**Kick-off: plain steel door for our floor-standing enclosure, 2200 x 500**

Panel builders need a solid front door that keeps people from live parts, and dust and hosed water from the equipment. We will sell 3,000 a year, indoors, as a mid-priced kit that an installer fits on site.

**The cabinet is fixed:**
- M6 holes in two upright columns, 400 mm apart, 25 mm pitch, level with each other, the lowest 26 mm above the base.
- A sealing edge 31 mm in front of the uprights: a 369 x 2130 mm loop with 20 mm corners, its lower run 35 mm above the base.
- A flat base with two M4 holes, 448 mm apart and 18 mm in front of the uprights. Screws may enter 4 mm.
- A head trim 2,190 mm above the base.

**Targets:**
- Closed, everything stays within 475 mm width and stands out no more than 35 mm from the door's face.
- The kit weighs 25 kg at most.
- IP55 on the closed cabinet.
- One turn of a 5 mm double-bar key (DIN 43668) and one hand movement of under 80 N release the whole door. It locks again without the key.
- It opens at least 105 degrees and ends on its own stop.
- It hangs on either side with the same parts, and can't be lifted off while shut.
- It takes a careless 130 N on the handle, or on the open door's free edge against the stop, and 2 Nm on the key.
- Its back carries 50 kg of light equipment, on 4.5 mm holes at 25 mm pitch in columns 300 mm apart.
- It takes a 6 mm² earth lead with an M6 lug.

The maker is a sheet metal and enclosure hardware shop. Its drilling machine takes lengths up to 1,270 mm, and it can't lay a free bead of sealing foam.

---

**What may pierce the door, and where**

IP55 decides the layout. Everything that moves or goes through the sheet has to lie outside the sealing loop. With a 10 mm gasket on the 369 mm line, the seal ends 189.5 mm from the centre. A leaf 469 mm wide leaves a 45 mm strip along each edge. The handle, locking bar and catches go in one strip and the hinges in the other. The handle then needs no perfect seal, because water behind it is still outside the cabinet.

The leaf is a folded tray of 1.5 mm DC01, 2166 mm high with 16 mm flanges. I would like 2 mm for stiffness, but the extra 0.5 mm over the face and flanges adds 4.3 kg. That takes the kit from 20.8 to 25.1 kg, over the limit.

I take 0.12 N/mm for a soft polyurethane gasket, a figure still to be tested. Over about 4,960 mm that makes 600 N. How many points hold it? Treating the flange and 40 mm of sheet as a beam (1,410 mm⁴), a 625 mm span bows 5 × 0.12 × 625⁴ / (384 × 210,000 × 1,410) = 0.8 mm. Doubling the span makes that sixteen times larger, about 13 mm, which is more than the whole 5.7 mm bead. So I use four catches and four hinges, 625 mm apart, a whole number of cabinet pitches. Each point sees about 75 N. I size them for 200 N, since cabinets are never quite flat.

**One movement for four points**

Four quarter-turn locks would be simple, but they need four turns of the key. One bar with four rollers does it in one movement. The bar is a 2 mm galvanised angle. Each roller runs behind a die-cast hook with a curved 5.5 mm ramp and ends on a flat land, so the gasket can't drive the bar back. A hook reaches about 22 mm from its middle and the roller adds 5 mm. The door hangs 1 mm low in its hinges, so a 29 mm stroke puts the roller 30 mm below the middle, clear by nearly 3 mm. A 25 mm stroke would leave it caught.

The stroke comes from a lift lever. Its pivot rides on a slider that is screwed to the bar, and two links tie the lever to the housing. Lifting the lever 60 degrees draws the slider down 29 mm. The linkage moves the bar 39 mm per radian when open and only 8 when nearly shut, so the hand has most advantage where the gasket pushes hardest. I allow 280 N along the bar. At the worst position the lever's tip moves 194 mm per radian, so the hand needs 280 × 39 / 194 = 56 N before friction.

A spring bolt holds the lever down. Its nose covers a pin in the lever, and its 30 degree slope lets the pin push past without a key. The key turns a driver 45 degrees, which draws the bolt back 5 mm and leaves 1 mm between nose and pin. A torsion spring then lifts the tip for the fingers. Slots in the links give 0.5 mm of free play, enough for about 12 mm at the tip while the bar still stands.

**Hinges and the other hand**

The hinge axis lies 12 mm in from the edge and 17 mm behind the face, hidden and outside the gasket. At 120 degrees a shoulder on each fork meets its arm. I size for 150 N at the free edge: 150 × 0.457 m = 69 Nm, or 17 Nm a hinge. Plates of 37 x 200 x 3 mm, spot welded behind the face, spread that moment along the sheet. The pins have a groove for a set screw that can be reached only with the door open.

For the other hand, the installer turns the door end for end and refits the handle upright. So the leaf's openings, the studs and the bar's holes repeat above and below mid-height, and hinge and catch stations are level.

**Equipment and earth**

Equipment goes on a ladder of 25 x 15 x 1.5 mm galvanised tube, with uprights 300 mm apart. A full-height upright won't fit the drilling machine, so I use two lengths of 1,000 mm on each side between three cross rails, and the 25 mm pitch runs on across the joints. Fourteen M6 weld studs hold the ladder, with nuts inside the tube. Fifty kilograms puts 35 N on each. Two further M6 studs with bare collars serve the earth lead; either will do, whichever way the door hangs.

**Making it at 3,000 a year**

Leaf, sill, bar, links and driver are laser cut, and the first three folded, so they need no press tools. The leaf's corners are welded and dressed before powder coating, with threads and earth faces masked. Since the shop can't lay a free bead, the gasket is foamed in a grooved plate with the leaf as its lid. That asks for round corners and no fastener on the gasket's line.

Housing, lever and lock adapter are moulded in PA6-GF30, mostly with 2.5 mm walls; the cap is ABS. Hinges, catches, slider, bolt and lock insert are zinc die castings with draft, drilled where a pin or thread needs it. These shapes would cost too much machining at this volume. Pins, rivets and rollers are cold headed. Studs, nuts, screws, washers, sleeves and the O-ring are bought.

**Putting it together**

Plates and studs are welded to the leaf, which is coated and takes its gasket. The welded ladder, the forks and the earth hardware go on. The lock is built on its adapter and joins bolt and spring in the housing, followed by cap, slider, links and lever. The handle is screwed on from behind over a foam seal. The bar, with its rollers riveted on, goes between acetal bushes and is screwed to the slider. On site the installer fits arms, catches and sill, hangs the door, drops in the pins, then opens it to tighten the set screws.

**Check against the brief**

- Width 475 mm: met, 472 at the sill. Head trim: met, the leaf's top is 2,183 mm above the base.
- Projection 35 mm: met, 31.
- Mass 25 kg: met, 20.8.
- IP55: to be tested. I expect the bead to be squeezed by about 30%.
- Key and one movement under 80 N: 56 N worked, friction to be tested. The 14 x 2.9 mm keyway is my estimate, to be checked against DIN 43668 before the insert is tooled. Locking without the key: to be tested, since its force depends on grease.
- Opening 105 degrees on a stop: met, 120.
- Either hand, and no lifting off while shut: met.
- 130 N on the handle: to be tested. At 150 N I estimate about 65 MPa in lever and housing, against the 66 I allow, so there is little in hand.
- 130 N against the stop: to be tested. At 150 N I estimate 165 MPa in the leaf, so 143 at 130 N. DC01 usually yields at 200 but is only sure of 140, so the sheet must be ordered with a certified yield of at least 200. Windy sites need a door stay.
- 2 Nm on the key: to be tested. At 2.5 Nm the stop bears 35 MPa.
- 50 kg of equipment: to be tested. Door and load weigh 695 N and pull 155 Nm on the hinges, about 82 N sideways if the top and bottom ones take it alone. The cabinet must be bolted down.
- Hole pattern and earth lug: met. The studs take up a few holes of the pattern.
- 1,270 mm drilling limit and no free bead: met.
- Mid-range price: not costed.

Two things I accept: nothing closes the door by itself, and the earth lead must come off before the door does.

design.py (build123d, millimetres) builds the pieces and their assembly, and ends with product, the parts list, where each made piece names the folder of its shop programs. Part 1 of 2:

FILE: design.py
"""Plain steel door, 2200 x 500, for a floor-standing electrical enclosure: lift lever, four-point lock, hidden hinges."""
from math import atan2, degrees, dist, radians, sqrt, tan

from build123d import *


# Leaf. Depths count back from its face, heights up from its middle.
WIDTH, HEIGHT, DEPTH, FLANGE, SHEET, BEND_R = 469, 2166, 26, 16, 1.5, 2.5
CORNER_GAP, RELIEF = 0.2, 0.8  # the corner seams, welded and dressed before the coat, are drawn as folded
CABINET_BASE = 4  # the face that the sill stands on, and that its screws enter so far
MIDDLE = CABINET_BASE + 17 + HEIGHT / 2
DRAFT, FINE_DRAFT, ROOT_R, PLAY = 1, 0.6, 0.6, 0.2
GASKET_W, GASKET_H, GASKET_R, GASKET_LINE = 10, 5.7, 20, (WIDTH - 100, HEIGHT - 36)

# Cabinet uprights: M6 holes on the 25 mm grid of enclosure frames, level on both sides
PITCH, CABINET_X, CABINET_DEPTH = 25, 200, 36
STATIONS = [25 * PITCH * (n - 1.5) for n in range(4)]  # hinges and locking points stand whole pitches apart
FOOT_T, FOOT_L, FOOT_EDGE, RIB_T, RIB_H, M6_HOLE = 5, 48, 9, 5, 15, 7

# Sill strip
SILL_L, SILL_H, SILL_NOSE, SILL_HOLE = 472, 8, 11, 4.5
SILL_SCREWS = [(x, 18) for x in (-224, 224)]
SILL_TOP, SILL_BACK, SILL_NECK, SILL_SPACER = 16, 454, 30, (10, SILL_H - SHEET)

# Weld studs: each nut clamps against its stud's bare flange, which bonds the frame and leaves the face unstrained
STUD_D, COLLAR_D, COLLAR_T, WASHER_T = 6, 14, 1, 1.2
STUD_L, EARTH_STUD_L, GUIDE_STUD_L = 12, 16, 20
SEAT = SHEET + COLLAR_T
EARTH_STUDS = [(90, h) for h in (-900, 900)]  # either takes the installer's lead, with a lug for M6

# Frame: a welded ladder of closed tube, whose wide stud holes take up the scatter of welding
FRAME_X, FRAME_H, TUBE_W, TUBE_H, TUBE_WALL, TUBE_R = 6 * PITCH, 41 * PITCH, 25, 15, 1.5, 2.5
RAIL_HOLE, STUD_HOLE, SOCKET_HOLE, WELD_LAND = 4.5, 9, 17, 3.5
UPRIGHT = dict(length=FRAME_H - TUBE_W, holes=40, studs=(-162.5, 162.5))
CROSS_RAIL = dict(length=2 * (FRAME_X + WELD_LAND) + TUBE_W, holes=13, studs=(-100, 100))
BAYS, RUNGS = [(x, s * FRAME_H / 2) for s in (-1, 1) for x in (-FRAME_X, FRAME_X)], (-FRAME_H, 0, FRAME_H)
FRAME_STUDS = [(x, h + y) for x, h in BAYS for y in UPRIGHT["studs"]] + [(x, h) for h in RUNGS for x in CROSS_RAIL["studs"]]

# Hinges, greased
HINGE_X, HINGE_DEPTH, OPENING = WIDTH / 2 - 12, 17, 120
HINGE_PLATE, HINGE_PLATE_T, HINGE_PLATE_X = (37, 200), 3, HINGE_X - 10.5
FORK_DEPTH = SHEET + HINGE_PLATE_T
KNUCKLE_R, KNUCKLE_L, HINGE_BORE, BORE_MOUTH, LUG_T, ARM_T = 5.5, 36, 6, 7.5, 6, 5.3
DROP = 1  # half the end play: hung either way up, the door rests so far below the middles of its arms and catches
FORK_T, FORK_X, FORK_AXIS, FORK_GAP = 4, (-27, 9.5), HINGE_DEPTH - FORK_DEPTH, KNUCKLE_L + 2 * (DROP - PLAY)
FORK_L = KNUCKLE_L + 2 * (DROP + LUG_T)
FORK_STUDS = [(-18, y) for y in (-14, 14)]
HINGE_STUDS = [(HINGE_X + x, h + y) for h in STATIONS for x, y in FORK_STUDS]
HINGE_PIN_D, HINGE_PIN_L, HINGE_PIN_HEAD, PIN_POINT, PIN_GROOVE = 5.9, FORK_L + 4, (9, 2), (3.5, 3), (4.8, 2.8)
GROOVE_Z = DROP + PLAY - FORK_L / 2
SET_SCREW, SET_BOSS_X, SET_BOSS_W = (4, 6), -8.5, 8

# Locking bar, rollers, guides and catches, greased; x counts from the handle's middle
BAR_T, BAR_L, BAR_X, BAR_SLOT, CORNER_R, M4_HOLE = 2, 2070, (-15, 12), 11, 3, 4.5
BUSH_D, BUSH_T, BUSH_NECK, BUSH_H, SLEEVE_D, SLEEVE_L = 18, 2.8, 10.2, 3.8, 8, 8
BAR_DEPTH = SEAT + BUSH_T + 0.3
GUIDES = [s * h for s in (-1, 1) for h in (STATIONS[2] - 50, STATIONS[3] + 50)]
GUIDE_WASHER_T, BAR_WASHER_T, ACCESS_HOLE = 1.6, 0.8, 9
ROLLER_D, ROLLER_L, ROLLER_BORE, ROLLER_DEPTH = 10, 10, 6, 20
RIVET_D, RIVET_HOLE, RIVET_HEAD, RIVET_SET = 4, 4.2, (9, 1.8), (6, 1.8)
HOOK_X, HOOK_W, HOOK_T, HOOK_WALL, HOOK_LAND, HOOK_L, RAMP = -11, 13, 6.5, 5, 3, 22, 5.5
HOOK_Z = CABINET_DEPTH - ROLLER_DEPTH + ROLLER_D / 2

# Handle: x across, y up from its middle, z out from the leaf's face
HANDLE_X, HANDLE_L, HANDLE_W, SIDE_DRAFT, EDGE_R = 20 - WIDTH / 2, 280, 36, 2, 1.5
CROWN_Y, CROWN_Z, CROWN_R = -45, 31, 855
CAP_Y, CAP_T = 95, 2
LOCK_Y, INSERT_D, INSERT_TOP, KEYWAY_ANGLE = -82, 16.5, 30, 45

# Housing
WALL, BASE_Z, FLOOR_Z, RIM_Z, BOSS_Z = 2.5, 1, 3.5, 6, 12.5
SEAL_L, SEAL_W, SEAL_T, SEAL_HOLE = HANDLE_L - 3, HANDLE_W - 3, 1.5, 10
FIXINGS = [(0, y) for y in (-123, 0, 123)]
FIXING_BOSS, FIXING_PILOT, SMALL_BOSS, SMALL_PILOT, SMALL_HOLE = 9, 3.5, 6.5, 2.4, 3.2
CAP_SCREW_Y, CAP_SCREW_Z = 106, 4
RUNNER_X, RUNNER_W, FENCE_T, FENCE_Z = 10.5, 2, 2, RIM_Z + 2

# Toggle: (y, z) of the pins in slider, lever and housing
PIVOT, KNEE, ANCHOR, LIFT = (87.5, 13), (52, 18), (-40, 10.5), 60
PIN_D, KNURL_D, PIN_LEAD = 4, 4.2, 0.3
LEVER_PIN, LINK_PIN = dict(length=34.5, knurl=3.5), dict(length=28, knurl=2)
LINK_X, EYE_R, PLATE_T, LOST_MOTION, OVERTRAVEL = 10.8, 4.3, 2, 0.5, 0.5
LINK_GAP, CHEEK_T = PLATE_T + 2 * PLAY, 2.2
SLIDER_W, SLIDE_T, POST_D, POSTS = 25.6, 3, 8, (62, 82)
SLIDE_Z = FLOOR_Z + PLAY / 2
WIRE, COIL_R, COIL_PITCH, LEG, LEG_ANGLES = 1.2, 3.2, 1.4, 16, (13, 9.5)
WRAP = 10 * 360 + 180 - sum(LEG_ANGLES)
COIL_L = COIL_PITCH * WRAP / 360

# Lock, greased; y counts from the insert
KEY_PIN, KEY_BORE, KEY_BITS, KEY_DEPTH, KEY_TURN = 5, 9.8, (14, 2.9), 6, 45  # for the 5 mm double-bar key of DIN 43668; its bits are estimated
SHANK_D, SQUARE, INSERT_SEAT, ADAPTER_Z, RING_CORD = 9, 6, 22, 16, 1.5
ADAPTER_SCREWS = [(x, y) for x in (-9.5, 9.5) for y in (-18, 18)]
HUB_R, LOBE_L, LOBE_W, THROW, DRIVER_Z = 6.5, 14, 6, 5, ADAPTER_Z - PLAY - PLATE_T
BOLT_W, BOLT_T, NOSE_W, BOLT_END, DRIVER_WASHER_T = 18, 4, 12, HUB_R + SLIDE_T, 0.6
SPRING_D, SPRING_WIRE, SPRING_L, SPRING_Z = 11, 1, 20, (FLOOR_Z + ADAPTER_Z) / 2
LATCH_Y, LATCH_Z, LEAD_IN = -33, 10.5, 30
NOSE_Z = LATCH_Z + PIN_D / 2 + 0.3
LEVER_PINS = [PIVOT, KNEE, (LOCK_Y + LATCH_Y, LATCH_Z)]

LINK_L = dist(KNEE, ANCHOR)


def toggle(lift):
    """The slider's travel and the link's slope when the lever is lifted so far."""
    arm = (Vector(KNEE) - Vector(PIVOT)).rotate(Axis.Z, -lift)
    rise = PIVOT[1] + arm.Y - ANCHOR[1]
    run = sqrt(LINK_L**2 - rise**2)
    return PIVOT[0] + arm.X - ANCHOR[0] - run, degrees(atan2(rise, run))


STROKE, LINK_SLOPE = toggle(LIFT)[0], toggle(0)[1]
TRACK_Y, TRACK_L = (sum(POSTS) - STROKE) / 2, POSTS[1] - POSTS[0] + STROKE
SEAL_WINDOW = (2 * RUNNER_X + RUNNER_W + 1, TRACK_L + BUSH_D + 4)


def folded(points, t, r):
    """Section of a sheet, bent to the inside radius r, that lies to the left of a line through the points."""
    p = [Vector(q) for q in points]
    radii = [r + t if (b - a).cross(c - b).Z > 0 else r for a, b, c in zip(p, p[1:], p[2:])]
    with BuildSketch(mode=Mode.PRIVATE) as section:
        with BuildLine():
            FilletPolyline(points, radius=radii)
            offset(amount=t, side=Side.LEFT)
        make_face()
    return section.sketch


def turned(*steps, bore=0, start=0):
    """A round piece of (diameter, length) steps up the z axis."""
    with BuildPart(mode=Mode.PRIVATE) as piece:
        for d, length in steps:
            with BuildSketch(Plane.XY.offset(start)):
                Circle(d / 2)
            extrude(amount=length)
            start += length
        if bore:
            Hole(bore / 2)
    return piece.part


def opened(pocket):
    """An upright pocket with its draft, wider at the top."""
    solid = pocket.solid()
    return solid.draft(solid.faces().group_by(Axis.Z)[1], Plane.XY.offset(solid.bounding_box().min.Z), -DRAFT)


def roots(part, z, way=1):
    """The inside corners at which walls rise (or hang) from the level z."""
    level = part.edges().filter_by(Plane.XY).filter_by_position(Axis.Z, z - 0.01, z + 0.01)
    return level.filter_by(lambda edge: part.distance_to(edge @ 0.5 + (0, 0, 0.3 * way)) < 0.2)


def make_leaf():
    """A tray whose end flanges stand between the side ones; the handle's openings serve either hand."""
    x, y, bend = WIDTH / 2, HEIGHT / 2, BEND_R + SHEET
    with BuildPart() as leaf:
        with BuildSketch(Plane.XZ):
            add(folded([(-x, FLANGE), (-x, 0), (x, 0), (x, FLANGE)], SHEET, BEND_R))
        extrude(amount=y, both=True)
        with BuildSketch(), GridLocations(0, HEIGHT, 1, 2):
            Rectangle(2 * (x - bend), 2 * bend)
            with GridLocations(2 * (x - bend) - RELIEF, 0, 2, 1):
                Rectangle(RELIEF, 2 * (bend + RELIEF))
        extrude(amount=SHEET, mode=Mode.SUBTRACT)
        with BuildSketch(Plane.YZ):
            add(folded([(-y, FLANGE), (-y, 0), (y, 0), (y, FLANGE)], SHEET, BEND_R))
        extrude(amount=x - bend - RELIEF, both=True)
        with BuildSketch(Plane.XY.offset(bend)), GridLocations(0, HEIGHT - SHEET, 1, 2):
            Rectangle(2 * (x - SHEET - CORNER_GAP), SHEET)
        extrude(amount=FLANGE - bend)
        with BuildSketch():
            add(handle_openings())
        extrude(amount=SHEET, mode=Mode.SUBTRACT)
    return leaf.part


def handle_openings():
    with BuildSketch(mode=Mode.PRIVATE) as openings, Locations((HANDLE_X, 0)):
        with Locations((0, TRACK_Y), (0, -TRACK_Y)):
            SlotCenterToCenter(TRACK_L, POST_D + 1.5, rotation=90)
        with Locations(FIXINGS[1]):
            Circle(M4_HOLE / 2)
        with Locations(FIXINGS[::2]):  # slots, as the housing shrinks and swells
            SlotCenterToCenter(1.5, M4_HOLE, rotation=90)
    return openings.sketch


def make_gasket():
    """A jointless, soft bead, foamed in place and drawn free; the cabinet's edge, 5 behind the face, squeezes it to 4 once the leaf has flexed."""
    with BuildPart() as gasket:
        with BuildSketch():
            for grow, mode in ((GASKET_W, Mode.ADD), (-GASKET_W, Mode.SUBTRACT)):
                RectangleRounded(GASKET_LINE[0] + grow, GASKET_LINE[1] + grow, GASKET_R + grow / 2, mode=mode)
        extrude(amount=GASKET_H)
        fillet(gasket.edges().group_by(Axis.Z)[-1], 3)
    return gasket.part


def sill_outline(near, far):
    half = [(SILL_L / 2, near), (SILL_L / 2, SILL_NOSE), (SILL_BACK / 2, SILL_NECK), (SILL_BACK / 2, far)]
    return half + [(-x, y) for x, y in reversed(half)]


def make_sill():
    """A step under the door, its upstand against the frame, screwed down over two spacers to the cabinet's flat base."""
    upstand = CABINET_DEPTH - SHEET
    with BuildPart() as sill:
        with BuildSketch(Plane.YZ):
            add(folded([(upstand, SILL_TOP), (upstand, SILL_H), (0, SILL_H), (0, 0)], SHEET, SHEET))
        extrude(amount=SILL_L / 2, both=True)
        with BuildSketch():
            Polygon(sill_outline(0, CABINET_DEPTH), align=None)
        extrude(amount=SILL_TOP, mode=Mode.INTERSECT)
        with Locations(SILL_SCREWS):
            Hole(SILL_HOLE / 2)
    return sill.part


def rail_holes(holes, studs):
    grid = [PITCH * (n - (holes - 1) / 2) for n in range(holes)]
    return [x for x in grid if x not in studs]


def rail(length, holes, studs):
    """Tube with a row of holes for equipment. Its nuts sit inside, on the wall that lies on the studs."""
    with BuildPart() as piece:
        with BuildSketch(Plane.YZ), Locations((0, TUBE_H / 2)):
            RectangleRounded(TUBE_W, TUBE_H, TUBE_R)
            offset(amount=-TUBE_WALL, mode=Mode.SUBTRACT)
        extrude(amount=length / 2, both=True)
        with Locations([(x, 0, TUBE_H) for x in rail_holes(holes, studs)]):
            Hole(RAIL_HOLE / 2, TUBE_WALL)
        with Locations([(x, 0, TUBE_H) for x in studs]):
            CounterBoreHole(STUD_HOLE / 2, SOCKET_HOLE / 2, TUBE_WALL)
    return piece.part


def make_upright():
    return rail(**UPRIGHT)


def make_cross_rail():
    return rail(**CROSS_RAIL)


def make_hinge_plate():
    """Spot welded behind the face, it spreads the moment of the door's stop along the sheet."""
    with BuildPart() as plate:
        with BuildSketch():
            RectangleRounded(*HINGE_PLATE, 8)
        extrude(amount=HINGE_PLATE_T)
    return plate.part


def bore_mouths(length, axis):
    """Both ends of a hinge's bore, in faces that are drafted from that length at the base."""
    return [Pos(0, s * (length / 2 - axis * tan(radians(DRAFT))), axis) * Rot(X=-90 * s) for s in (-1, 1)]


def make_hinge_fork(drilled=True):
    """The door's half. The shoulder between its lugs meets the arm when the door is wide open."""
    left, right = FORK_X
    with BuildPart() as fork:
        with BuildSketch(), Locations(((left + right) / 2, 0)):
            RectangleRounded(right - left, FORK_L, 1.5)
        extrude(amount=FORK_AXIS + KNUCKLE_R, taper=DRAFT)
        with BuildSketch(Plane.XZ):
            Polygon((left, 0), (right, 0), (right, FORK_AXIS), (-KNUCKLE_R, FORK_AXIS), (-KNUCKLE_R - 2, FORK_T), (left, FORK_T), align=None)
            with Locations((0, FORK_AXIS)):
                Circle(KNUCKLE_R)
        extrude(amount=FORK_L, both=True, mode=Mode.INTERSECT)
        with BuildSketch(Plane.XY.offset(FORK_T)), Locations((KNUCKLE_R + PLAY, 0)):
            RectangleRounded(FORK_L, FORK_GAP, ROOT_R + 0.1, align=(Align.MAX, Align.CENTER))
        gap = extrude(amount=FORK_AXIS + KNUCKLE_R, mode=Mode.PRIVATE)
        add(opened(gap), mode=Mode.SUBTRACT)
        fillet(roots(fork.part, FORK_T), ROOT_R)
        with Locations(Rot(X=180)), Locations(FORK_STUDS):
            CounterBoreHole(M6_HOLE / 2, COLLAR_D / 2 + 0.5, COLLAR_T)
        if drilled:
            with Locations(bore_mouths(FORK_L, FORK_AXIS)):
                CounterSinkHole(HINGE_BORE / 2, BORE_MOUTH / 2, FORK_L / 2, 90)
    return fork.part


def web(outline, width):
    """A drafted rib or boss about y = 0, with that (x, z) outline."""
    with BuildPart(mode=Mode.PRIVATE) as piece:
        with BuildSketch():
            Rectangle(2 * FOOT_L, width)
        extrude(amount=CABINET_DEPTH, taper=DRAFT)
        with BuildSketch(Plane.XZ):
            Polygon(outline, align=None)
        extrude(amount=width, both=True, mode=Mode.INTERSECT)
    return piece.part


def foot(root, screw, rib_top):
    """Runs from x = root past two cabinet screws. The rib between them keeps the zinc from creeping under the gasket's pull."""
    way = 1 if screw > root else -1
    heel = screw + way * FOOT_EDGE
    with BuildPart(mode=Mode.PRIVATE) as piece:
        with BuildSketch(), Locations(((root + heel) / 2, 0)):
            RectangleRounded(abs(heel - root), FOOT_L, 3)
        extrude(amount=FOOT_T, taper=2 * DRAFT)
        add(web([rib_top, (root + 2 * way, 0), (heel - way, 0), (heel - 2 * way, RIB_H / 2), (screw, RIB_H)], RIB_T))
        with BuildSketch(), Locations((screw, 0)), GridLocations(0, PITCH, 1, 2):
            Circle(M6_HOLE / 2)
        extrude(amount=FOOT_T, taper=-2 * DRAFT, mode=Mode.SUBTRACT)
    return piece.part


def make_hinge_arm(drilled=True):
    """The cabinet's half: a foot, an arm that leans at the angle at which the door stops, and a boss for the pin's set screw."""
    axis, screw = CABINET_DEPTH - HINGE_DEPTH, CABINET_X - HINGE_X
    root = axis / tan(radians(OPENING))
    with BuildPart() as arm:
        with BuildSketch(Plane.XZ), Locations((0, axis)):
            Circle(KNUCKLE_R)
            Rectangle(2 * axis, ARM_T, rotation=-OPENING, align=(Align.MIN, Align.MAX))
        extrude(amount=KNUCKLE_L, both=True)
        with BuildSketch():
            Rectangle(4 * axis, KNUCKLE_L)
        extrude(amount=2 * axis, taper=DRAFT, mode=Mode.INTERSECT)
        with BuildSketch(Plane.YZ), Locations((0, axis + KNUCKLE_R)), GridLocations(KNUCKLE_L, 0, 2, 1):  # lead into the fork
            RegularPolygon(2, 4)
        extrude(amount=KNUCKLE_R, both=True, mode=Mode.SUBTRACT)
        add(foot(root, screw, (-KNUCKLE_R, RIB_H)))
        fillet(roots(arm.part, FOOT_T), ROOT_R)
        add(web([(SET_BOSS_X - 0.2, axis - 7), (-1, axis), (-1, axis + 4), (SET_BOSS_X + 0.1, axis + 4)], SET_BOSS_W))
        if drilled:
            with Locations(bore_mouths(KNUCKLE_L, axis)):
                CounterSinkHole(HINGE_BORE / 2, BORE_MOUTH / 2, KNUCKLE_L / 2, 90)
            with Locations(Pos(SET_BOSS_X, 0, axis) * Rot(Y=-90)):
                Hole(SET_SCREW[0] / 2, -SET_BOSS_X)  # M4
    return arm.part


def roller_way():
    """The room behind a catch's hook: a short land with a curved ramp each way."""
    with BuildPart(mode=Mode.PRIVATE) as way:
        with BuildSketch(Plane.YZ):
            with BuildLine():
                side = Polyline((HOOK_L, HOOK_Z + RAMP), (FOOT_L, HOOK_Z + RAMP), (FOOT_L, 0), (0, 0), (0, HOOK_Z), (HOOK_LAND, HOOK_Z))
                TangentArc(side @ 1, side @ 0, tangent=side % 1)
            make_face()
            mirror(about=Plane.YZ)
        extrude(amount=HOOK_W, both=True)
        with BuildSketch():
            Rectangle(2 * HOOK_W, FOOT_L + 6)
        extrude(amount=CABINET_DEPTH, taper=DRAFT, mode=Mode.INTERSECT)
        fillet(way.faces().sort_by(Axis.X)[-1].edges().filter_by_position(Axis.Z, HOOK_Z - 1, CABINET_DEPTH), ROOT_R)
    return way.part


def make_catch():
    """Its land lies midway between its screws, level with a hinge, so that it serves on either upright."""
    wall, top = HOOK_W + HOOK_WALL, HOOK_Z + HOOK_T
    with BuildPart() as catch:
        with BuildSketch():
            RectangleRounded(wall, 2 * HOOK_L + 1, 1.5, align=(Align.MIN, Align.CENTER))
        extrude(amount=top, taper=DRAFT)
        add(foot(-FOOT_T, -CABINET_X - HANDLE_X - HOOK_X, (wall - 1, top - 1)))
        fillet(roots(catch.part, FOOT_T), ROOT_R)
        add(roller_way(), mode=Mode.SUBTRACT)
    return catch.part


def make_hinge_pin():
    """Pointed, to draw the bores into line. A set screw in its groove, reached only with the door open, keeps it in."""
    low, high = GROOVE_Z - PIN_GROOVE[1] / 2, GROOVE_Z + PIN_GROOVE[1] / 2
    with BuildPart() as pin:
        add(turned((HINGE_PIN_D, HINGE_PIN_L + low), PIN_GROOVE, (HINGE_PIN_D, -high), HINGE_PIN_HEAD, start=-HINGE_PIN_L))
        tip = pin.faces().sort_by(Axis.Z)[0]
        chamfer(tip.edges(), (HINGE_PIN_D - PIN_POINT[0]) / 2, PIN_POINT[1], reference=tip)
    return pin.part


def bar_openings():
    with BuildSketch(mode=Mode.PRIVATE) as openings:
        with Locations([(0, y) for y in GUIDES]):
            SlotCenterToCenter(2 * round(STROKE + 1), BAR_SLOT, rotation=90)
        with Locations([(0, hand * y) for y in POSTS for hand in (1, -1)]):
            Circle(M4_HOLE / 2)
        with Locations(FIXINGS):  # the housing's screws come out through these
            Circle(ACCESS_HOLE / 2)
    return openings.sketch


def make_locking_bar():
    with BuildPart() as bar:
        with BuildSketch(Plane.XZ):
            add(folded([(BAR_X[0], DEPTH - BAR_DEPTH), (BAR_X[0], 0), (BAR_X[1], 0)], BAR_T, BAR_T))
        extrude(amount=BAR_L / 2, both=True)
        fillet(bar.edges().group_by(SortBy.LENGTH)[0], CORNER_R)
        with BuildSketch():
            add(bar_openings())
        extrude(amount=BAR_T, mode=Mode.SUBTRACT)
        with Locations(Plane.YZ), Locations([(y, ROLLER_DEPTH - BAR_DEPTH) for y in STATIONS]):
            Hole(RIVET_HOLE / 2)
    return bar.part


def make_guide_bush():
    """Two stand neck to neck on a steel sleeve, which takes the nut's force; the bar slides between their flanges."""
    with BuildPart() as bush:
        with BuildSketch():
            Circle(BUSH_D / 2)
        extrude(amount=BUSH_T, taper=DRAFT)
        with BuildSketch():
            Circle(BUSH_NECK / 2)
        extrude(amount=BUSH_H)
        fillet(roots(bush.part, BUSH_T), ROOT_R / 2)
        Hole((SLEEVE_D + PLAY) / 2)
    return bush.part


def make_roller():
    return turned((ROLLER_D, ROLLER_L), bore=ROLLER_BORE)


def make_rivet(tail=RIVET_SET):
    return turned(tail, (RIVET_D, BAR_T), (ROLLER_BORE - PLAY, ROLLER_L + 2 * PLAY), RIVET_HEAD, start=-tail[1])


def crown(below=0):
    """All that lies under the handle's bowed front, lowered by so much."""
    with BuildPart(mode=Mode.PRIVATE) as bow:
        with BuildSketch(Plane.YZ):
            with Locations((CROWN_Y, CROWN_Z - CROWN_R)):
                Circle(CROWN_R - below)
            Rectangle(1.5 * HANDLE_L, 4 * CROWN_Z, mode=Mode.INTERSECT)
        extrude(amount=2 * HANDLE_W, both=True)
    return bow.part


def handle_body():
    """The outer shape that housing, cap and lever share."""
    with BuildPart(mode=Mode.PRIVATE) as body:
        with BuildSketch(Plane.XY.offset(BASE_Z)):
            SlotOverall(HANDLE_L, HANDLE_W, rotation=90)
        extrude(amount=CROWN_Z, taper=SIDE_DRAFT)
        add(crown(), mode=Mode.INTERSECT)
        fillet(body.faces().sort_by(Axis.Z)[-1].edges(), EDGE_R)
    return body.part


def head_outline(inset):
    with BuildSketch(mode=Mode.PRIVATE) as head:
        SlotOverall(HANDLE_L - 2 * inset, HANDLE_W - 2 * inset, rotation=90)
        split(bisect_by=Plane.ZX.offset(CAP_Y + inset))
    return head.sketch


def make_housing():
    """A tray with a head for the cap and the slider's track; two ribs guide the bolt and lead the links' pull to the screws."""
    seat = LOCK_Y + BOLT_END + SPRING_L
    posts = [(x, LOCK_Y + y) for x, y in ADAPTER_SCREWS]
    rib, fence = WALL - max(y for _, y in posts), min(y for _, y in posts) - FIXINGS[0][1]
    with BuildPart() as housing:
        add(handle_body())
        with BuildSketch(Plane.YZ):
            Polygon((-HANDLE_L, RIM_Z), (CAP_Y - PLAY, RIM_Z), (CAP_Y + PLAY, CROWN_Z), (-HANDLE_L, CROWN_Z), align=None)
        extrude(amount=HANDLE_W, both=True, mode=Mode.SUBTRACT)
        with BuildSketch(Plane.XY.offset(FLOOR_Z)):
            SlotOverall(HANDLE_L - 2 * WALL, HANDLE_W - 2 * WALL, rotation=90)
            split(bisect_by=Plane.ZX.offset(CAP_Y - 0.5), keep=Keep.BOTTOM)
            add(head_outline(WALL))
        add([opened(room) for room in extrude(amount=CROWN_Z, mode=Mode.PRIVATE).solids()], mode=Mode.SUBTRACT)
        fillet(roots(housing.part, FLOOR_Z), 2 * ROOT_R)
        with BuildSketch(Plane.XY.offset(FLOOR_Z)):  # adapter posts
            with Locations(posts):
                Circle(SMALL_BOSS / 2)
        extrude(amount=ADAPTER_Z - FLOOR_Z, taper=FINE_DRAFT)
        with BuildSketch(Plane.XY.offset(FLOOR_Z)):  # ribs, the spring's seat and the links' outer ears
            with Locations((0, WALL)):
                Rectangle(2 * LINK_X - LINK_GAP, rib, align=(Align.CENTER, Align.MAX))
                Rectangle(SPRING_D + 2, rib, align=(Align.CENTER, Align.MAX), mode=Mode.SUBTRACT)
            with Locations((0, seat)):
                Rectangle(SPRING_D + 4, 2, align=(Align.CENTER, Align.MIN))
            with Locations((0, ANCHOR[0])), GridLocations(2 * LINK_X + LINK_GAP + CHEEK_T, 0, 2, 1):
                RectangleRounded(CHEEK_T, 12, 0.8)
        extrude(amount=ADAPTER_Z - FLOOR_Z, taper=FINE_DRAFT)
        with BuildSketch(Plane.XY.offset(FLOOR_Z)):  # bolt guides and fixing bosses
            with Locations((0, LOCK_Y)), GridLocations(BOLT_W + 2 * PLAY + WALL, 0, 2, 1):
                Rectangle(WALL, 34)
            with Locations(FIXINGS):
                Circle(FIXING_BOSS / 2)
            Rectangle(SPRING_D + 4, WALL)
        extrude(amount=BOSS_Z - FLOOR_Z, taper=DRAFT)
        with BuildSketch(Plane.XY.offset(FLOOR_Z)), Locations((0, FIXINGS[0][1] + fence / 2)):  # keeps a blade from the bolt's nose
            Rectangle(NOSE_W + 1 + 2 * FENCE_T, fence)
            with Locations((0, FENCE_T)):
                Rectangle(NOSE_W + 1, fence, mode=Mode.SUBTRACT)
        extrude(amount=FENCE_Z - FLOOR_Z, taper=DRAFT)
        add(crown(CAP_T), mode=Mode.INTERSECT)
        with BuildSketch(Plane.XY.offset(FLOOR_Z)), Locations((0, CAP_SCREW_Y)):
            Circle(SMALL_BOSS / 2 + 2)
        extrude(amount=RIM_Z - FLOOR_Z, taper=DRAFT)
        with BuildSketch():  # feet, and runners under the slider, which stand on the leaf and limit the seal's squeeze
            with Locations(FIXINGS):
                Circle(FIXING_BOSS / 2)
            with Locations((0, TRACK_Y)), GridLocations(2 * RUNNER_X, 0, 2, 1):
                SlotOverall(TRACK_L + BUSH_D, RUNNER_W, rotation=90)
        extrude(amount=BASE_Z)
        with BuildSketch(), Locations((0, TRACK_Y + OVERTRAVEL / 2)):
            SlotCenterToCenter(TRACK_L - PLAY + OVERTRAVEL, POST_D + 2 * PLAY, rotation=90)
        extrude(amount=FLOOR_Z, mode=Mode.SUBTRACT)
        with BuildSketch(), Locations(FIXINGS):
            Circle(FIXING_PILOT / 2)
        extrude(amount=ADAPTER_Z, taper=FINE_DRAFT, mode=Mode.SUBTRACT)
        with BuildSketch(Plane.XY.offset(ADAPTER_Z)), Locations(posts):
            Circle(SMALL_PILOT / 2)
        extrude(amount=FLOOR_Z - ADAPTER_Z, taper=FINE_DRAFT, mode=Mode.SUBTRACT)
        with Locations(Pos(0, CAP_SCREW_Y, BASE_Z) * Rot(X=180)):
            CounterBoreHole(SMALL_HOLE / 2, SMALL_BOSS / 2, CAP_SCREW_Z - BASE_Z)
        with Locations(Plane.YZ), Locations(ANCHOR):
            Hole(PIN_D / 2)
    return housing.part


def make_cap():
    with BuildPart() as cap:
        with BuildSketch():  # locating lip
            add(head_outline(WALL))
            add(head_outline(WALL + 1.2), mode=Mode.SUBTRACT)
        extrude(amount=CROWN_Z)
        add(crown(CAP_T + 1.5), mode=Mode.SUBTRACT)
        with BuildSketch(Plane.XY.offset(CROWN_Z)), Locations((0, CAP_SCREW_Y)):
            Circle(SMALL_BOSS / 2)
        extrude(amount=RIM_Z - CROWN_Z, taper=FINE_DRAFT)
        add(crown() - crown(CAP_T))
        add(handle_body(), mode=Mode.INTERSECT)
        split(bisect_by=Plane.ZX.offset(CAP_Y))
        with BuildSketch(Plane.XY.offset(RIM_Z)), Locations((0, CAP_SCREW_Y)):
            Circle(SMALL_PILOT / 2)
        extrude(amount=9.5, taper=FINE_DRAFT, mode=Mode.SUBTRACT)
    return cap.part


def lever_room():
    """The lever's hollow, less the pads that carry its pins."""
    with BuildPart(mode=Mode.PRIVATE) as room:
        with BuildSketch(Plane.XY.offset(BASE_Z)):
            SlotOverall(HANDLE_L - 2 * WALL, HANDLE_W - 2 * WALL, rotation=90)
            with Locations([(0, y) for y, _ in LEVER_PINS]), GridLocations(HANDLE_W, 0, 2, 1):
                RectangleRounded(8.8, 11, 3, mode=Mode.SUBTRACT)
        extrude(amount=CROWN_Z, taper=SIDE_DRAFT)
        add(crown(WALL), mode=Mode.INTERSECT)
        fillet(room.faces().sort_by(Axis.Z)[-1].edges(), ROOT_R)
    return room.part


def make_lever():
    rim = RIM_Z + PLAY
    heel = PIVOT[1] - rim
    end = PIVOT[0] + heel
    with BuildPart() as lever:
        add(handle_body())
        with BuildSketch(Plane.YZ) as side:
            Polygon((-HANDLE_L, rim), (end, rim), (end - 0.5, CROWN_Z + 1), (-HANDLE_L, CROWN_Z + 1), align=None)
            fillet(side.vertices().sort_by(Axis.X)[-1], heel)
        extrude(amount=HANDLE_W, both=True, mode=Mode.INTERSECT)
        add(lever_room(), mode=Mode.SUBTRACT)
        with BuildSketch(Plane.YX.offset(-KNEE[1] - 6)):  # cheeks that keep the links out by the pads
            with Locations((KNEE[0], 0)), GridLocations(0, 2 * LINK_X - LINK_GAP - CHEEK_T, 1, 2):
                SlotOverall(11, CHEEK_T)
        extrude(amount=11, taper=FINE_DRAFT)
        with Locations((0, LOCK_Y)):
            Hole(INSERT_D / 2 + 0.75)
        with Locations(Plane.YZ), Locations(LEVER_PINS):  # through both walls, so that the black pins can be driven out
            Hole(PIN_D / 2)
    return lever.part


def make_slider(drilled=True):
    """Carries the lever's pivot. Its two posts reach through the leaf to the bar; a bush on each slides behind the leaf and holds it down."""
    low, high = POSTS[0] - POST_D / 2, PIVOT[0] + EYE_R
    with BuildPart() as slider:
        with BuildSketch(Plane.XY.offset(SLIDE_Z + SLIDE_T)), GridLocations(SLIDER_W - 4.8, 0, 2, 1):
            Rectangle(4, HANDLE_L)
        extrude(amount=PIVOT[1], taper=DRAFT)
        with BuildSketch(Plane.YZ):  # each ear runs out in a rib
            Polygon((low - 0.5, 0), (high + 0.5, 0), (high, PIVOT[1]), (POSTS[1], PIVOT[1]), (low, PIVOT[1] - 3), align=None)
            with Locations(PIVOT):
                Circle(EYE_R)
        extrude(amount=SLIDER_W, both=True, mode=Mode.INTERSECT)
        with BuildSketch(Plane.XY.offset(SLIDE_Z)), Locations((0, (POSTS[0] + PIVOT[0]) / 2)):
            RectangleRounded(SLIDER_W, PIVOT[0] - POSTS[0] + 11, 1)
        extrude(amount=SLIDE_T, taper=DRAFT)
        with BuildSketch(Plane.YX.offset(-SLIDE_Z)), Locations([(y, 0) for y in POSTS]):
            Circle(POST_D / 2)
        extrude(amount=SLIDE_Z + BAR_DEPTH, taper=DRAFT)
        fillet(roots(slider.part, SLIDE_Z + SLIDE_T).filter_by(Axis.Y) + roots(slider.part, SLIDE_Z, -1), ROOT_R / 2)
        if drilled:
            with Locations([(0, y) for y in POSTS]):
                Hole(4 / 2)  # M4
            with Locations(Plane.YZ), Locations(PIVOT):
                Hole((PIN_D + PLAY) / 2)
    return slider.part


def make_link():
    """The slotted eye lets the lever spring out while the bar still stands."""
    with BuildPart() as link:
        with BuildSketch():
            with Locations(((LINK_L + LOST_MOTION) / 2, 0)):
                SlotCenterToCenter(LINK_L + LOST_MOTION, 2 * EYE_R)
            Circle((PIN_D + PLAY) / 2, mode=Mode.SUBTRACT)
            with Locations((LINK_L + LOST_MOTION / 2, 0)):
                SlotCenterToCenter(LOST_MOTION, PIN_D + PLAY, mode=Mode.SUBTRACT)
        extrude(amount=PLATE_T)
    return link.part


def knurled_pin(length, knurl):
    """Hardened, with a straight knurl at its end, drawn over the crests, which cut their own grooves in the plastic."""
    with BuildPart() as pin:
        add(turned((PIN_D, length - knurl), (KNURL_D, knurl)))
        chamfer(pin.edges().group_by(Axis.Z)[0], PIN_LEAD)
    return pin.part


def make_lever_pin():
    return knurled_pin(**LEVER_PIN)


def make_link_pin():
    return knurled_pin(**LINK_PIN)


def spring_path():
    """Leg, coils and leg of the lever's spring, about z."""
    with BuildLine(mode=Mode.PRIVATE) as path:
        start = LEG_ANGLES[1] - 90
        add(Edge.make_helix(COIL_PITCH, COIL_L, COIL_R).rotate(Axis.Z, start))
        for angle, z, way in ((start, 0, -1), (start + WRAP, COIL_L, 1)):
            Line([Vector(COIL_R, y, z).rotate(Axis.Z, angle) for y in (0, way * LEG)])
    return path.wire()


def make_lever_spring():
    path = spring_path()
    with BuildPart() as spring:
        with BuildSketch(Plane(path @ 0, z_dir=path % 0)):
            Circle(WIRE / 2)
        sweep(path=path, transition=Transition.TRANSFORMED)
    return spring.part


def make_bolt():
    """The driver pushes its rear wall; its nose has a steep lead-in for the latch pin."""
    tip, root = LATCH_Y - PIN_D / 2, LATCH_Y + PIN_D / 2 + 0.5
    top = NOSE_Z + 1 + THROW / tan(radians(LEAD_IN))
    with BuildPart() as bolt:
        with BuildSketch(Plane.YZ):
            Polygon((root + 0.3, SLIDE_Z), (0, SLIDE_Z), (0, SLIDE_Z + BOLT_T), (root + 4.5, SLIDE_Z + BOLT_T),
                    (root + 2.5, top), (tip + THROW, top), (tip, NOSE_Z + 1), (tip, NOSE_Z), (root, NOSE_Z), align=None)
        extrude(amount=NOSE_W, both=True)
        with BuildSketch(Plane.XY.offset(SLIDE_Z)):
            Rectangle(NOSE_W, -3 * tip)
        extrude(amount=INSERT_SEAT, taper=DRAFT, mode=Mode.INTERSECT)
        with BuildSketch(Plane.XY.offset(SLIDE_Z)), Locations((0, BOLT_END)):
            Rectangle(BOLT_W, 2 * BOLT_END + THROW + PLAY, align=(Align.CENTER, Align.MAX))
        extrude(amount=BOLT_T, taper=DRAFT)
        with BuildSketch(Plane.XY.offset(SLIDE_Z)):  # both walls slide under the adapter
            for y, width in ((BOLT_END, BOLT_W), (-HUB_R - 2 * THROW - 0.5, NOSE_W)):
                with Locations((0, y)):
                    Rectangle(width, SLIDE_T, align=(Align.CENTER, Align.MAX))
        extrude(amount=ADAPTER_Z - PLAY - SLIDE_Z, taper=DRAFT)
        fillet(roots(bolt.part, SLIDE_Z + BOLT_T), ROOT_R)
    return bolt.part


def make_bolt_spring():
    """The envelope of a coil spring, at its fitted length."""
    return turned((SPRING_D, SPRING_L), bore=SPRING_D - 2 * SPRING_WIRE)


def make_adapter():
    """Carries the insert, covers the bolt and centres the lever."""
    with BuildPart() as adapter:
        with BuildSketch(Plane.XY.offset(ADAPTER_Z)), Locations((0, 5.5)):
            RectangleRounded(29, 54, 3)
        extrude(amount=WALL, taper=SIDE_DRAFT)
        with BuildSketch(Plane.XY.offset(ADAPTER_Z)):
            Circle(INSERT_D / 2 - 0.5)
        extrude(amount=INSERT_SEAT - ADAPTER_Z, taper=DRAFT)
        fillet(roots(adapter.part, ADAPTER_Z + WALL), 2 * ROOT_R)
        with BuildSketch(Plane.XY.offset(ADAPTER_Z)):  # the ends of this arc stop the driver
            Circle(HUB_R + THROW - 0.5)
            Circle(HUB_R + 0.5, mode=Mode.SUBTRACT)
            for end in (0, KEY_TURN):
                with Locations(Rot(Z=end) * Pos(Y=-LOBE_W / 2)):
                    Rectangle(2 * LOBE_L, LOBE_L, align=(Align.CENTER, Align.MAX), mode=Mode.INTERSECT)
        extrude(amount=-WALL)
        with Locations((0, 0, INSERT_SEAT)):
            CounterBoreHole((SHANK_D + PLAY) / 2, SHANK_D / 2 + 0.8 * RING_CORD, 2)
        with Locations(ADAPTER_SCREWS):
            Hole(SMALL_HOLE / 2)
    return adapter.part


def make_insert(drilled=True):
    with BuildPart() as insert:
        with BuildSketch(Plane.XY.offset(INSERT_SEAT)):
            Circle(INSERT_D / 2)
        extrude(amount=INSERT_TOP - INSERT_SEAT, taper=DRAFT)
        fillet(insert.edges().group_by(Axis.Z)[-1], 0.6)
        with BuildSketch(Plane.YX.offset(-INSERT_TOP)):
            Circle(KEY_BORE / 2)
        extrude(amount=KEY_DEPTH, taper=2 * DRAFT, mode=Mode.SUBTRACT)
        with BuildSketch(Plane.YX.offset(-INSERT_TOP)):
            RectangleRounded(*KEY_BITS, 0.8, rotation=KEYWAY_ANGLE)
        extrude(amount=KEY_DEPTH, taper=2 * DRAFT, mode=Mode.SUBTRACT)
        with BuildSketch(Plane.XY.offset(INSERT_TOP - KEY_DEPTH)):
            Circle(KEY_PIN / 2)
        extrude(amount=KEY_DEPTH, taper=1.5 * DRAFT)
        with BuildSketch(Plane.YX.offset(-INSERT_SEAT)):
            Circle(SHANK_D / 2)
        extrude(amount=INSERT_SEAT - DRIVER_Z - PLATE_T, taper=FINE_DRAFT)
        with BuildSketch(Plane.YX.offset(-DRIVER_Z - PLATE_T)):
            RectangleRounded(SQUARE - PLAY, SQUARE - PLAY, 0.5)
        extrude(amount=PLATE_T - PLAY)
        fillet(roots(insert.part, INSERT_TOP - KEY_DEPTH) + roots(insert.part, INSERT_SEAT, -1), ROOT_R / 2)
        if drilled:
            with Locations(Plane.YX.offset(-DRIVER_Z)):
                Hole(3 / 2, 8)  # M3
    return insert.part


def make_driver():
    """It stops well short of dead centre, so the bolt's spring turns it back when the key is let go."""
    with BuildPart() as driver:
        with BuildSketch():
            Circle(HUB_R)
            RectangleRounded(2 * LOBE_L, LOBE_W, 1)
            Rectangle(SQUARE, SQUARE, mode=Mode.SUBTRACT)
        extrude(amount=PLATE_T)
    return driver.part


def make_housing_seal():
    with BuildPart() as seal:
        with BuildSketch():
            SlotOverall(SEAL_L, SEAL_W, rotation=90)
            with Locations((0, TRACK_Y)):
                RectangleRounded(*SEAL_WINDOW, RUNNER_W, mode=Mode.SUBTRACT)
            with Locations(FIXINGS):
                Circle(SEAL_HOLE / 2, mode=Mode.SUBTRACT)
        extrude(amount=SEAL_T)
    return seal.part


def make_screw(d, length, head_d, head_h, socket=0, point=0):
    """Button head with a hexagon socket, or pan head with a cross recess."""
    with BuildPart() as screw:
        add(turned((d, length), (head_d, head_h), start=-length))
        fillet(screw.edges().group_by(Axis.Z)[-1], (0.8 if socket else 0.5) * head_h)
        if point:
            chamfer(screw.edges().group_by(Axis.Z)[0], point)
        with BuildSketch(Plane.XY.offset(head_h)):
            if socket:
                RegularPolygon(socket / 2, 6, major_radius=False)
            else:
                Rectangle(d, d / 4)
                Rectangle(d / 4, d)
        extrude(amount=-0.6 * head_h, mode=Mode.SUBTRACT)
    return screw.part


def hexagon(flats, height):
    with BuildPart(mode=Mode.PRIVATE) as prism:
        with BuildSketch():
            RegularPolygon(flats / 2, 6, major_radius=False)
        extrude(amount=height)
    return prism.part


def make_nut(height=5.2, collar=(9.4, 5.2)):
    """M6, with a round collar or flange of that (diameter, height)."""
    with BuildPart() as nut:
        add([hexagon(10, height), turned(collar)])
        Hole(STUD_D / 2)
    return nut.part


def make_set_screw():
    """Its cone point is at z = -length."""
    with BuildPart() as screw:
        add(turned(SET_SCREW, start=-SET_SCREW[1]))
        chamfer(screw.edges().group_by(Axis.Z)[0], 1.8)
        add(hexagon(2, -2.3), mode=Mode.SUBTRACT)
    return screw.part


def make_stud(length):
    return turned((COLLAR_D, COLLAR_T), (STUD_D, length - COLLAR_T))


def welded_leaf():
    """The leaf with its plates and studs, as it takes its gasket."""
    studs = [(FRAME_STUDS, SHEET, STUD_L), (HINGE_STUDS, FORK_DEPTH, STUD_L), (EARTH_STUDS, SHEET, EARTH_STUD_L),
             ([(HANDLE_X, h) for h in GUIDES], SHEET, GUIDE_STUD_L)]
    plates = [Pos(HINGE_PLATE_X, h, SHEET) * make_hinge_plate() for h in STATIONS]
    return make_leaf() + plates + [Pos(x, h, depth) * make_stud(length) for places, depth, length in studs for x, h in places]


def back(x, height, depth):
    """A place behind the leaf's face, with z toward the cabinet."""
    return Location((x, depth, MIDDLE + height), (-90, 0, 0))


def front(x, height, depth):
    """The same place, with z toward the user."""
    return Location((x, depth, MIDDLE + height), (90, 0, 0))


def handle(x=0, y=0, z=0):
    return front(HANDLE_X + x, y, -z)


def across(x, y, z):
    """A place in the handle, with z along its pins."""
    return handle(x, y, z) * Plane.YZ.location


def copies(name, count, first=1):
    return [f"{name}-{n}" for n in range(first, first + count)]


def put(what, way, travel=40):
    return {"put": [what] if isinstance(what, str) else what, "from": way, "travel": travel}


def plated(name):
    return {"bought": name, "material": "mild steel S235", "finish": "zinc steel"}


def lock_washer(size):
    """Conical and serrated, drawn pressed flat."""
    return plated(f"serrated conical lock washer NF E25-511 {size}") | {"material": "spring steel"}


def thread(male, start, end, d=STUD_D, pitch=1):
    return {"threads": [{"male": male, "d": d, "pitch": pitch, "from": [0, 0, start], "to": [0, 0, end]}]}


def weld_stud(length, wet=False):
    """Coppered steel inside the gasket, stainless outside it."""
    grade, material, finish = (" A2", "stainless steel 304", "stainless steel") if wet else ("", "mild steel S235", "copper")
    return {"bought": f"large-flange weld stud M6x{length}{grade}", "material": material, "finish": finish} | thread(True, COLLAR_T, length)

if __name__ == "__main__":
    anchors = [(x, h + DROP + s * PITCH / 2) for x in (CABINET_X, -CABINET_X) for h in STATIONS for s in (-1, 1)]
    axles = [back(HANDLE_X + BAR_X[0], h, ROLLER_DEPTH) * Rot(Y=90) for h in STATIONS]
    pin_heads = [Pos(HINGE_X, HINGE_DEPTH, MIDDLE + h + FORK_L / 2 - PLAY) for h in STATIONS]
    coil = across(-COIL_L / 2, *PIVOT)

    upright, cross_rail, fork, arm, catch = make_upright(), make_cross_rail(), make_hinge_fork(), make_hinge_arm(), make_catch()
    plate, hinge_pin, bush, roller, rivet = make_hinge_plate(), make_hinge_pin(), make_guide_bush(), make_roller(), make_rivet()
    stud, guide_stud, earth_stud = make_stud(STUD_L), make_stud(GUIDE_STUD_L), make_stud(EARTH_STUD_L)
    washer, nut, lock_nut, flange_nut = turned((12, WASHER_T), bore=6.1), make_nut(), make_nut(collar=(9.4, 7)), make_nut(6, (14.2, 1.1))
    sleeve, guide_washer = turned((SLEEVE_D, SLEEVE_L), bore=6.2), turned((18, GUIDE_WASHER_T), bore=6.4)
    cabinet_screw, set_screw = make_screw(6, 16, 10.5, 3.3, socket=4), make_set_screw()
    sill_screw, sill_spacer = turned((4, 12), start=-12) + hexagon(7, 2.8), turned(SILL_SPACER, bore=SILL_HOLE)
    housing_screw, small_screw = make_screw(4.2, 13, 8, 3.5, point=1.7), make_screw(2.9, 9.5, 5.5, 2.4, point=1.1)
    bar_screw, bar_washer = make_screw(4, 10, 8, 3.1), turned((8, BAR_WASHER_T), bore=4.1)
    link, lever_pin = make_link(), make_lever_pin()

    assembly = Compound(children=[
        back(0, 0, 0) * make_leaf(),  # Leaf-1
        back(0, 0, SHEET) * make_gasket(),  # Gasket-1
        *[back(x, h, SEAT) * Rot(Z=90) * upright for x, h in BAYS],  # Upright
        *[back(0, h, SEAT) * cross_rail for h in RUNGS],  # Cross rail
        *[back(HINGE_PLATE_X, h, SHEET) * plate for h in STATIONS],  # Hinge plate
        *[back(x, h, SHEET) * stud for x, h in FRAME_STUDS],  # Weld stud
        *[back(x, h, SEAT + TUBE_WALL) * flange_nut for x, h in FRAME_STUDS],  # Flange nut
        *[back(x, h, FORK_DEPTH) * stud for x, h in HINGE_STUDS],  # Hinge stud
        *[back(x, h, FORK_DEPTH + FORK_T) * flange_nut for x, h in HINGE_STUDS],  # Flange nut
        *[back(x, h, SHEET) * earth_stud for x, h in EARTH_STUDS],  # Earth stud
        *[back(x, h, SEAT) * washer for x, h in EARTH_STUDS],  # Washer
        *[back(x, h, SEAT + WASHER_T) * nut for x, h in EARTH_STUDS],  # Nut
        *[back(HANDLE_X, h, SHEET) * guide_stud for h in GUIDES],  # Guide stud
        *[back(HANDLE_X, h, SEAT) * sleeve for h in GUIDES],  # Guide sleeve
        *[back(HANDLE_X, h, SEAT + SLEEVE_L) * guide_washer for h in GUIDES],  # Guide washer
        *[back(HANDLE_X, h, SEAT + SLEEVE_L + GUIDE_WASHER_T) * lock_nut for h in GUIDES],  # Lock nut
        *[back(HINGE_X, h, FORK_DEPTH) * fork for h in STATIONS],  # Hinge fork
        *[front(HINGE_X, h + DROP, CABINET_DEPTH) * arm for h in STATIONS],  # Hinge arm
        *[place * hinge_pin for place in pin_heads],  # Hinge pin
        *[place * Pos(-PIN_GROOVE[0] / 2 - SET_SCREW[1], 0, GROOVE_Z) * Rot(Y=-90) * set_screw for place in pin_heads],  # Set screw
        *[front(HANDLE_X + HOOK_X, h + DROP, CABINET_DEPTH) * catch for h in STATIONS],  # Catch
        *[front(x, h, CABINET_DEPTH - FOOT_T) * washer for x, h in anchors],  # Washer
        *[front(x, h, CABINET_DEPTH - FOOT_T - WASHER_T) * cabinet_screw for x, h in anchors],  # Cabinet screw
        Pos(Z=CABINET_BASE) * make_sill(),  # Sill strip-1
        *[Pos(x, y, CABINET_BASE) * sill_spacer for x, y in SILL_SCREWS],  # Sill spacer
        *[Pos(x, y, CABINET_BASE + SILL_H) * sill_screw for x, y in SILL_SCREWS],  # Sill screw
        back(HANDLE_X, 0, BAR_DEPTH) * make_locking_bar(),  # Locking bar-1
        *[back(HANDLE_X, h, SEAT) * bush for h in GUIDES],  # Guide bush
        *[back(HANDLE_X, h, BAR_DEPTH - BUSH_H) * bush for h in POSTS],  # Guide bush
        *[front(HANDLE_X, h, SEAT + SLEEVE_L) * bush for h in GUIDES],  # Guide bush
        *[place * Pos(Z=BAR_T + PLAY) * roller for place in axles],  # Roller
        *[place * rivet for place in axles],  # Roller rivet
        *[back(HANDLE_X, h, BAR_DEPTH + BAR_T) * bar_washer for h in POSTS],  # Bar washer
        *[back(HANDLE_X, h, BAR_DEPTH + BAR_T + BAR_WASHER_T) * bar_screw for h in POSTS],  # Bar screw
        handle() * make_housing_seal(),  # Housing seal-1
        handle() * make_housing(),  # Housing-1
        *[back(HANDLE_X + x, h, SHEET) * housing_screw for x, h in FIXINGS],  # Housing screw
        handle() * make_cap(),  # Cap-1
        back(HANDLE_X, CAP_SCREW_Y, -CAP_SCREW_Z) * small_screw,  # Small screw-1
        handle() * make_lever(),  # Lever-1
        handle() * make_slider(),  # Slider-1
        *[across(s * LINK_X - PLATE_T / 2, *ANCHOR) * Rot(Z=LINK_SLOPE) * link for s in (-1, 1)],  # Link
        *[across(-LEVER_PIN["length"] / 2, *at) * lever_pin for at in LEVER_PINS],  # Lever pin
        across(-LINK_PIN["length"] / 2, *ANCHOR) * make_link_pin(),  # Link pin-1
        coil * make_lever_spring(),  # Lever spring-1
        handle(0, LOCK_Y) * make_bolt(),  # Latch bolt-1
        handle(0, LOCK_Y + BOLT_END, SPRING_Z) * Rot(X=-90) * make_bolt_spring(),  # Bolt spring-1
        handle(0, LOCK_Y) * make_adapter(),  # Lock adapter-1
        *[handle(x, LOCK_Y + y, ADAPTER_Z + WALL) * small_screw for x, y in ADAPTER_SCREWS],  # Small screw
        handle(0, LOCK_Y) * make_insert(),  # Lock insert-1
        handle(0, LOCK_Y, INSERT_SEAT - 1) * Torus((SHANK_D + RING_CORD) / 2, RING_CORD / 2),  # O-ring-1
        handle(0, LOCK_Y, DRIVER_Z) * make_driver(),  # Driver-1
        back(HANDLE_X, LOCK_Y, -DRIVER_Z) * turned((10, DRIVER_WASHER_T), bore=3.1),  # Driver washer-1
        back(HANDLE_X, LOCK_Y, DRIVER_WASHER_T - DRIVER_Z) * make_screw(3, 6, 5.6, 2.4),  # Driver screw-1
    ])

    FRONT, REAR, LEFT, RIGHT, UP, DOWN = [0, -1, 0], [0, 1, 0], [-1, 0, 0], [1, 0, 0], [0, 0, 1], [0, 0, -1]
    studs = copies("Weld stud", len(FRAME_STUDS)) + copies("Earth stud", 2) + copies("Guide stud", 4)
    hinge_studs, flange_nuts = copies("Hinge stud", len(HINGE_STUDS)), copies("Flange nut", len(FRAME_STUDS + HINGE_STUDS))
    on_bar = ["Locking bar-1", *copies("Roller rivet", 4), *copies("Guide bush", 2, first=5), *copies("Bar washer", 2), *copies("Bar screw", 2)]
    leg_tips = sorted(((coil * Pos(spring_path() @ end)).position for end in (0, 1)), key=lambda p: p.Y)
    product = {
        "name": "Plain steel enclosure door, 2200 x 500",
        "yearly": 3000,
        "part_of": "floor-standing electrical enclosure",
        "stands": False,
        "mounted": copies("Hinge arm", 4) + copies("Catch", 4) + ["Sill strip-1"],
        "pieces": {
            "Leaf": {"folder": "leaf", "material": "steel DC01", "finish": "#c8cacb paint"},
            "Sill strip": {"folder": "sill", "material": "steel DC01", "finish": "#c8cacb paint"},
            "Gasket": {"folder": "gasket", "material": "foam", "finish": "black foam"},  # polyurethane
            "Upright": {"folder": "upright", "material": "galvanised steel DX51D", "finish": "zinc steel"},
            "Cross rail": {"folder": "cross_rail", "material": "galvanised steel DX51D", "finish": "zinc steel"},
            "Hinge plate": {"folder": "hinge_plate", "material": "mild steel S235", "finish": "#c8cacb paint"},
            "Hinge fork": {"folder": "hinge_fork", "material": "zinc", "finish": "zinc"},
            "Hinge arm": {"folder": "hinge_arm", "material": "zinc", "finish": "zinc"},
            "Hinge pin": {"folder": "hinge_pin", "material": "cold-heading steel C10C", "finish": "zinc steel"},
            "Catch": {"folder": "catch", "material": "zinc", "finish": "zinc"},
            "Locking bar": {"folder": "locking_bar", "material": "galvanised steel DX51D", "finish": "zinc steel"},
            "Guide bush": {"folder": "guide_bush", "material": "acetal (POM)", "finish": "black plastic"},
            "Roller": {"folder": "roller", "material": "cold-heading steel C10C", "finish": "zinc steel"},
            "Roller rivet": {"folder": "rivet", "material": "cold-heading steel C10C", "finish": "zinc steel", "set": True},
            "Housing seal": {"folder": "housing_seal", "material": "foam", "finish": "black foam"},  # soft closed-cell EPDM
            "Housing": {"folder": "housing", "material": "PA6-GF30", "finish": "black plastic"},
            "Cap": {"folder": "cap", "material": "ABS", "finish": "white plastic"},
            "Lever": {"folder": "lever", "material": "PA6-GF30", "finish": "black plastic"},
            "Slider": {"folder": "slider", "material": "zinc", "finish": "zinc"},
            "Link": {"folder": "link", "material": "mild steel S235", "finish": "zinc steel"},
            "Lever pin": {"folder": "lever_pin", "material": "stainless steel 420", "finish": "blackened steel"},
            "Link pin": {"folder": "link_pin", "material": "stainless steel 420", "finish": "stainless steel"},
            "Lever spring": {"folder": "lever_spring", "material": "stainless spring steel 301", "finish": "stainless steel"},
            "Latch bolt": {"folder": "bolt", "material": "zinc", "finish": "zinc"},
            "Bolt spring": {"folder": "bolt_spring", "material": "stainless spring steel 301", "finish": "stainless steel"},
            "Lock adapter": {"folder": "adapter", "material": "PA6-GF30", "finish": "black plastic"},
            "Lock insert": {"folder": "insert", "material": "zinc", "finish": "chrome"},
            "Driver": {"folder": "driver", "material": "mild steel S235", "finish": "zinc steel"},
            "Weld stud": weld_stud(STUD_L),
            "Hinge stud": weld_stud(STUD_L, wet=True),
            "Guide stud": weld_stud(GUIDE_STUD_L, wet=True),
            "Earth stud": weld_stud(EARTH_STUD_L),
            "Washer": lock_washer("Z M6"),
            "Bar washer": lock_washer("Z M4"),
            "Driver washer": lock_washer("L M3"),
            "Guide washer": plated("large washer ISO 7093 M6"),
            "Guide sleeve": plated("spacer sleeve 6.2 x 8 x 8"),
            "Sill spacer": {"bought": "weld spacer 4.5 x 10 x 6.5", "material": "mild steel S235", "finish": "#c8cacb paint"},
            "Flange nut": plated("serrated flange nut DIN 6923 M6") | thread(False, 0, 6),
            "Nut": {"bought": "ISO4032 M6"},
            "Lock nut": {"bought": "ISO7040 M6"},
            "Set screw": plated("cone-point socket set screw ISO 4027 M4x6") | thread(True, 0, -SET_SCREW[1], SET_SCREW[0], 0.7),
            "Cabinet screw": {"bought": "ISO7380 M6x16", "finish": "zinc steel", "hosted": True},
            "Sill screw": {"bought": "ISO4017 M4x12", "finish": "blackened steel", "hosted": True},  # a spanner reaches it under the hung door
            "Bar screw": {"bought": "ISO7045 M4x10"},
            "Housing screw": {"bought": "TAPPING 4.2x13"},
            "Small screw": {"bought": "TAPPING 2.9x9.5"},
            "Driver screw": {"bought": "ISO7045 M3x6"},
            "O-ring": {"bought": "ORING 9x1.5"},
        },
        "bodies": {
            "cabinet": [],
            "door": ["Leaf-1", "Gasket-1", *copies("Upright", 4), *copies("Cross rail", 3), *studs, *hinge_studs, *flange_nuts,
                     *copies("Washer", 2), *copies("Nut", 2), *copies("Hinge plate", 4), *copies("Hinge fork", 4),
                     *copies("Guide sleeve", 4), *copies("Guide washer", 4), *copies("Lock nut", 4),
                     *copies("Guide bush", 4), *copies("Guide bush", 4, first=7), "Housing seal-1", "Housing-1", *copies("Housing screw", 3),
                     "Cap-1", *copies("Small screw", 5), "Link pin-1", "Bolt spring-1", "Lock adapter-1", "O-ring-1"],
            "bar": [*on_bar, "Slider-1", "Lever spring-1"],
            **{name.lower(): [name] for name in copies("Roller", 4)},
            "lever": ["Lever-1", *copies("Lever pin", 3)],
            "link": copies("Link", 2),
            "insert": ["Lock insert-1", "Driver-1", "Driver washer-1", "Driver screw-1"],
            "bolt": ["Latch bolt-1"],
        },
        "joins": [
            *[[name, "Leaf-1", "weld"] for name in copies("Hinge plate", 4)],  # two rows of six spot welds, dressed on the face
            *[[name, "Leaf-1", "weld"] for name in studs],  # stud welds, made before the powder coat
            *[[name, f"Hinge plate-{n // 2 + 1}", "weld"] for n, name in enumerate(hinge_studs)],
            *[[name, "Sill strip-1", "weld"] for name in copies("Sill spacer", 2)],  # projection welds
            # MIG welds, in a jig that holds the stud holes, touched up with zinc paint
            *[[name, f"Cross rail-{n // 2 + end}", "weld"] for n, name in enumerate(copies("Upright", 4)) for end in (1, 2)],
            ["Gasket-1", "Leaf-1", "overmould"],  # foamed onto the coated leaf in a grooved plate, not as a free bead
            *[[name, "Locking bar-1", "stake"] for name in copies("Roller rivet", 4)],
            *[[name, "Lever-1", "press"] for name in copies("Lever pin", 3)],
            ["Link pin-1", "Housing-1", "press"],
        ],
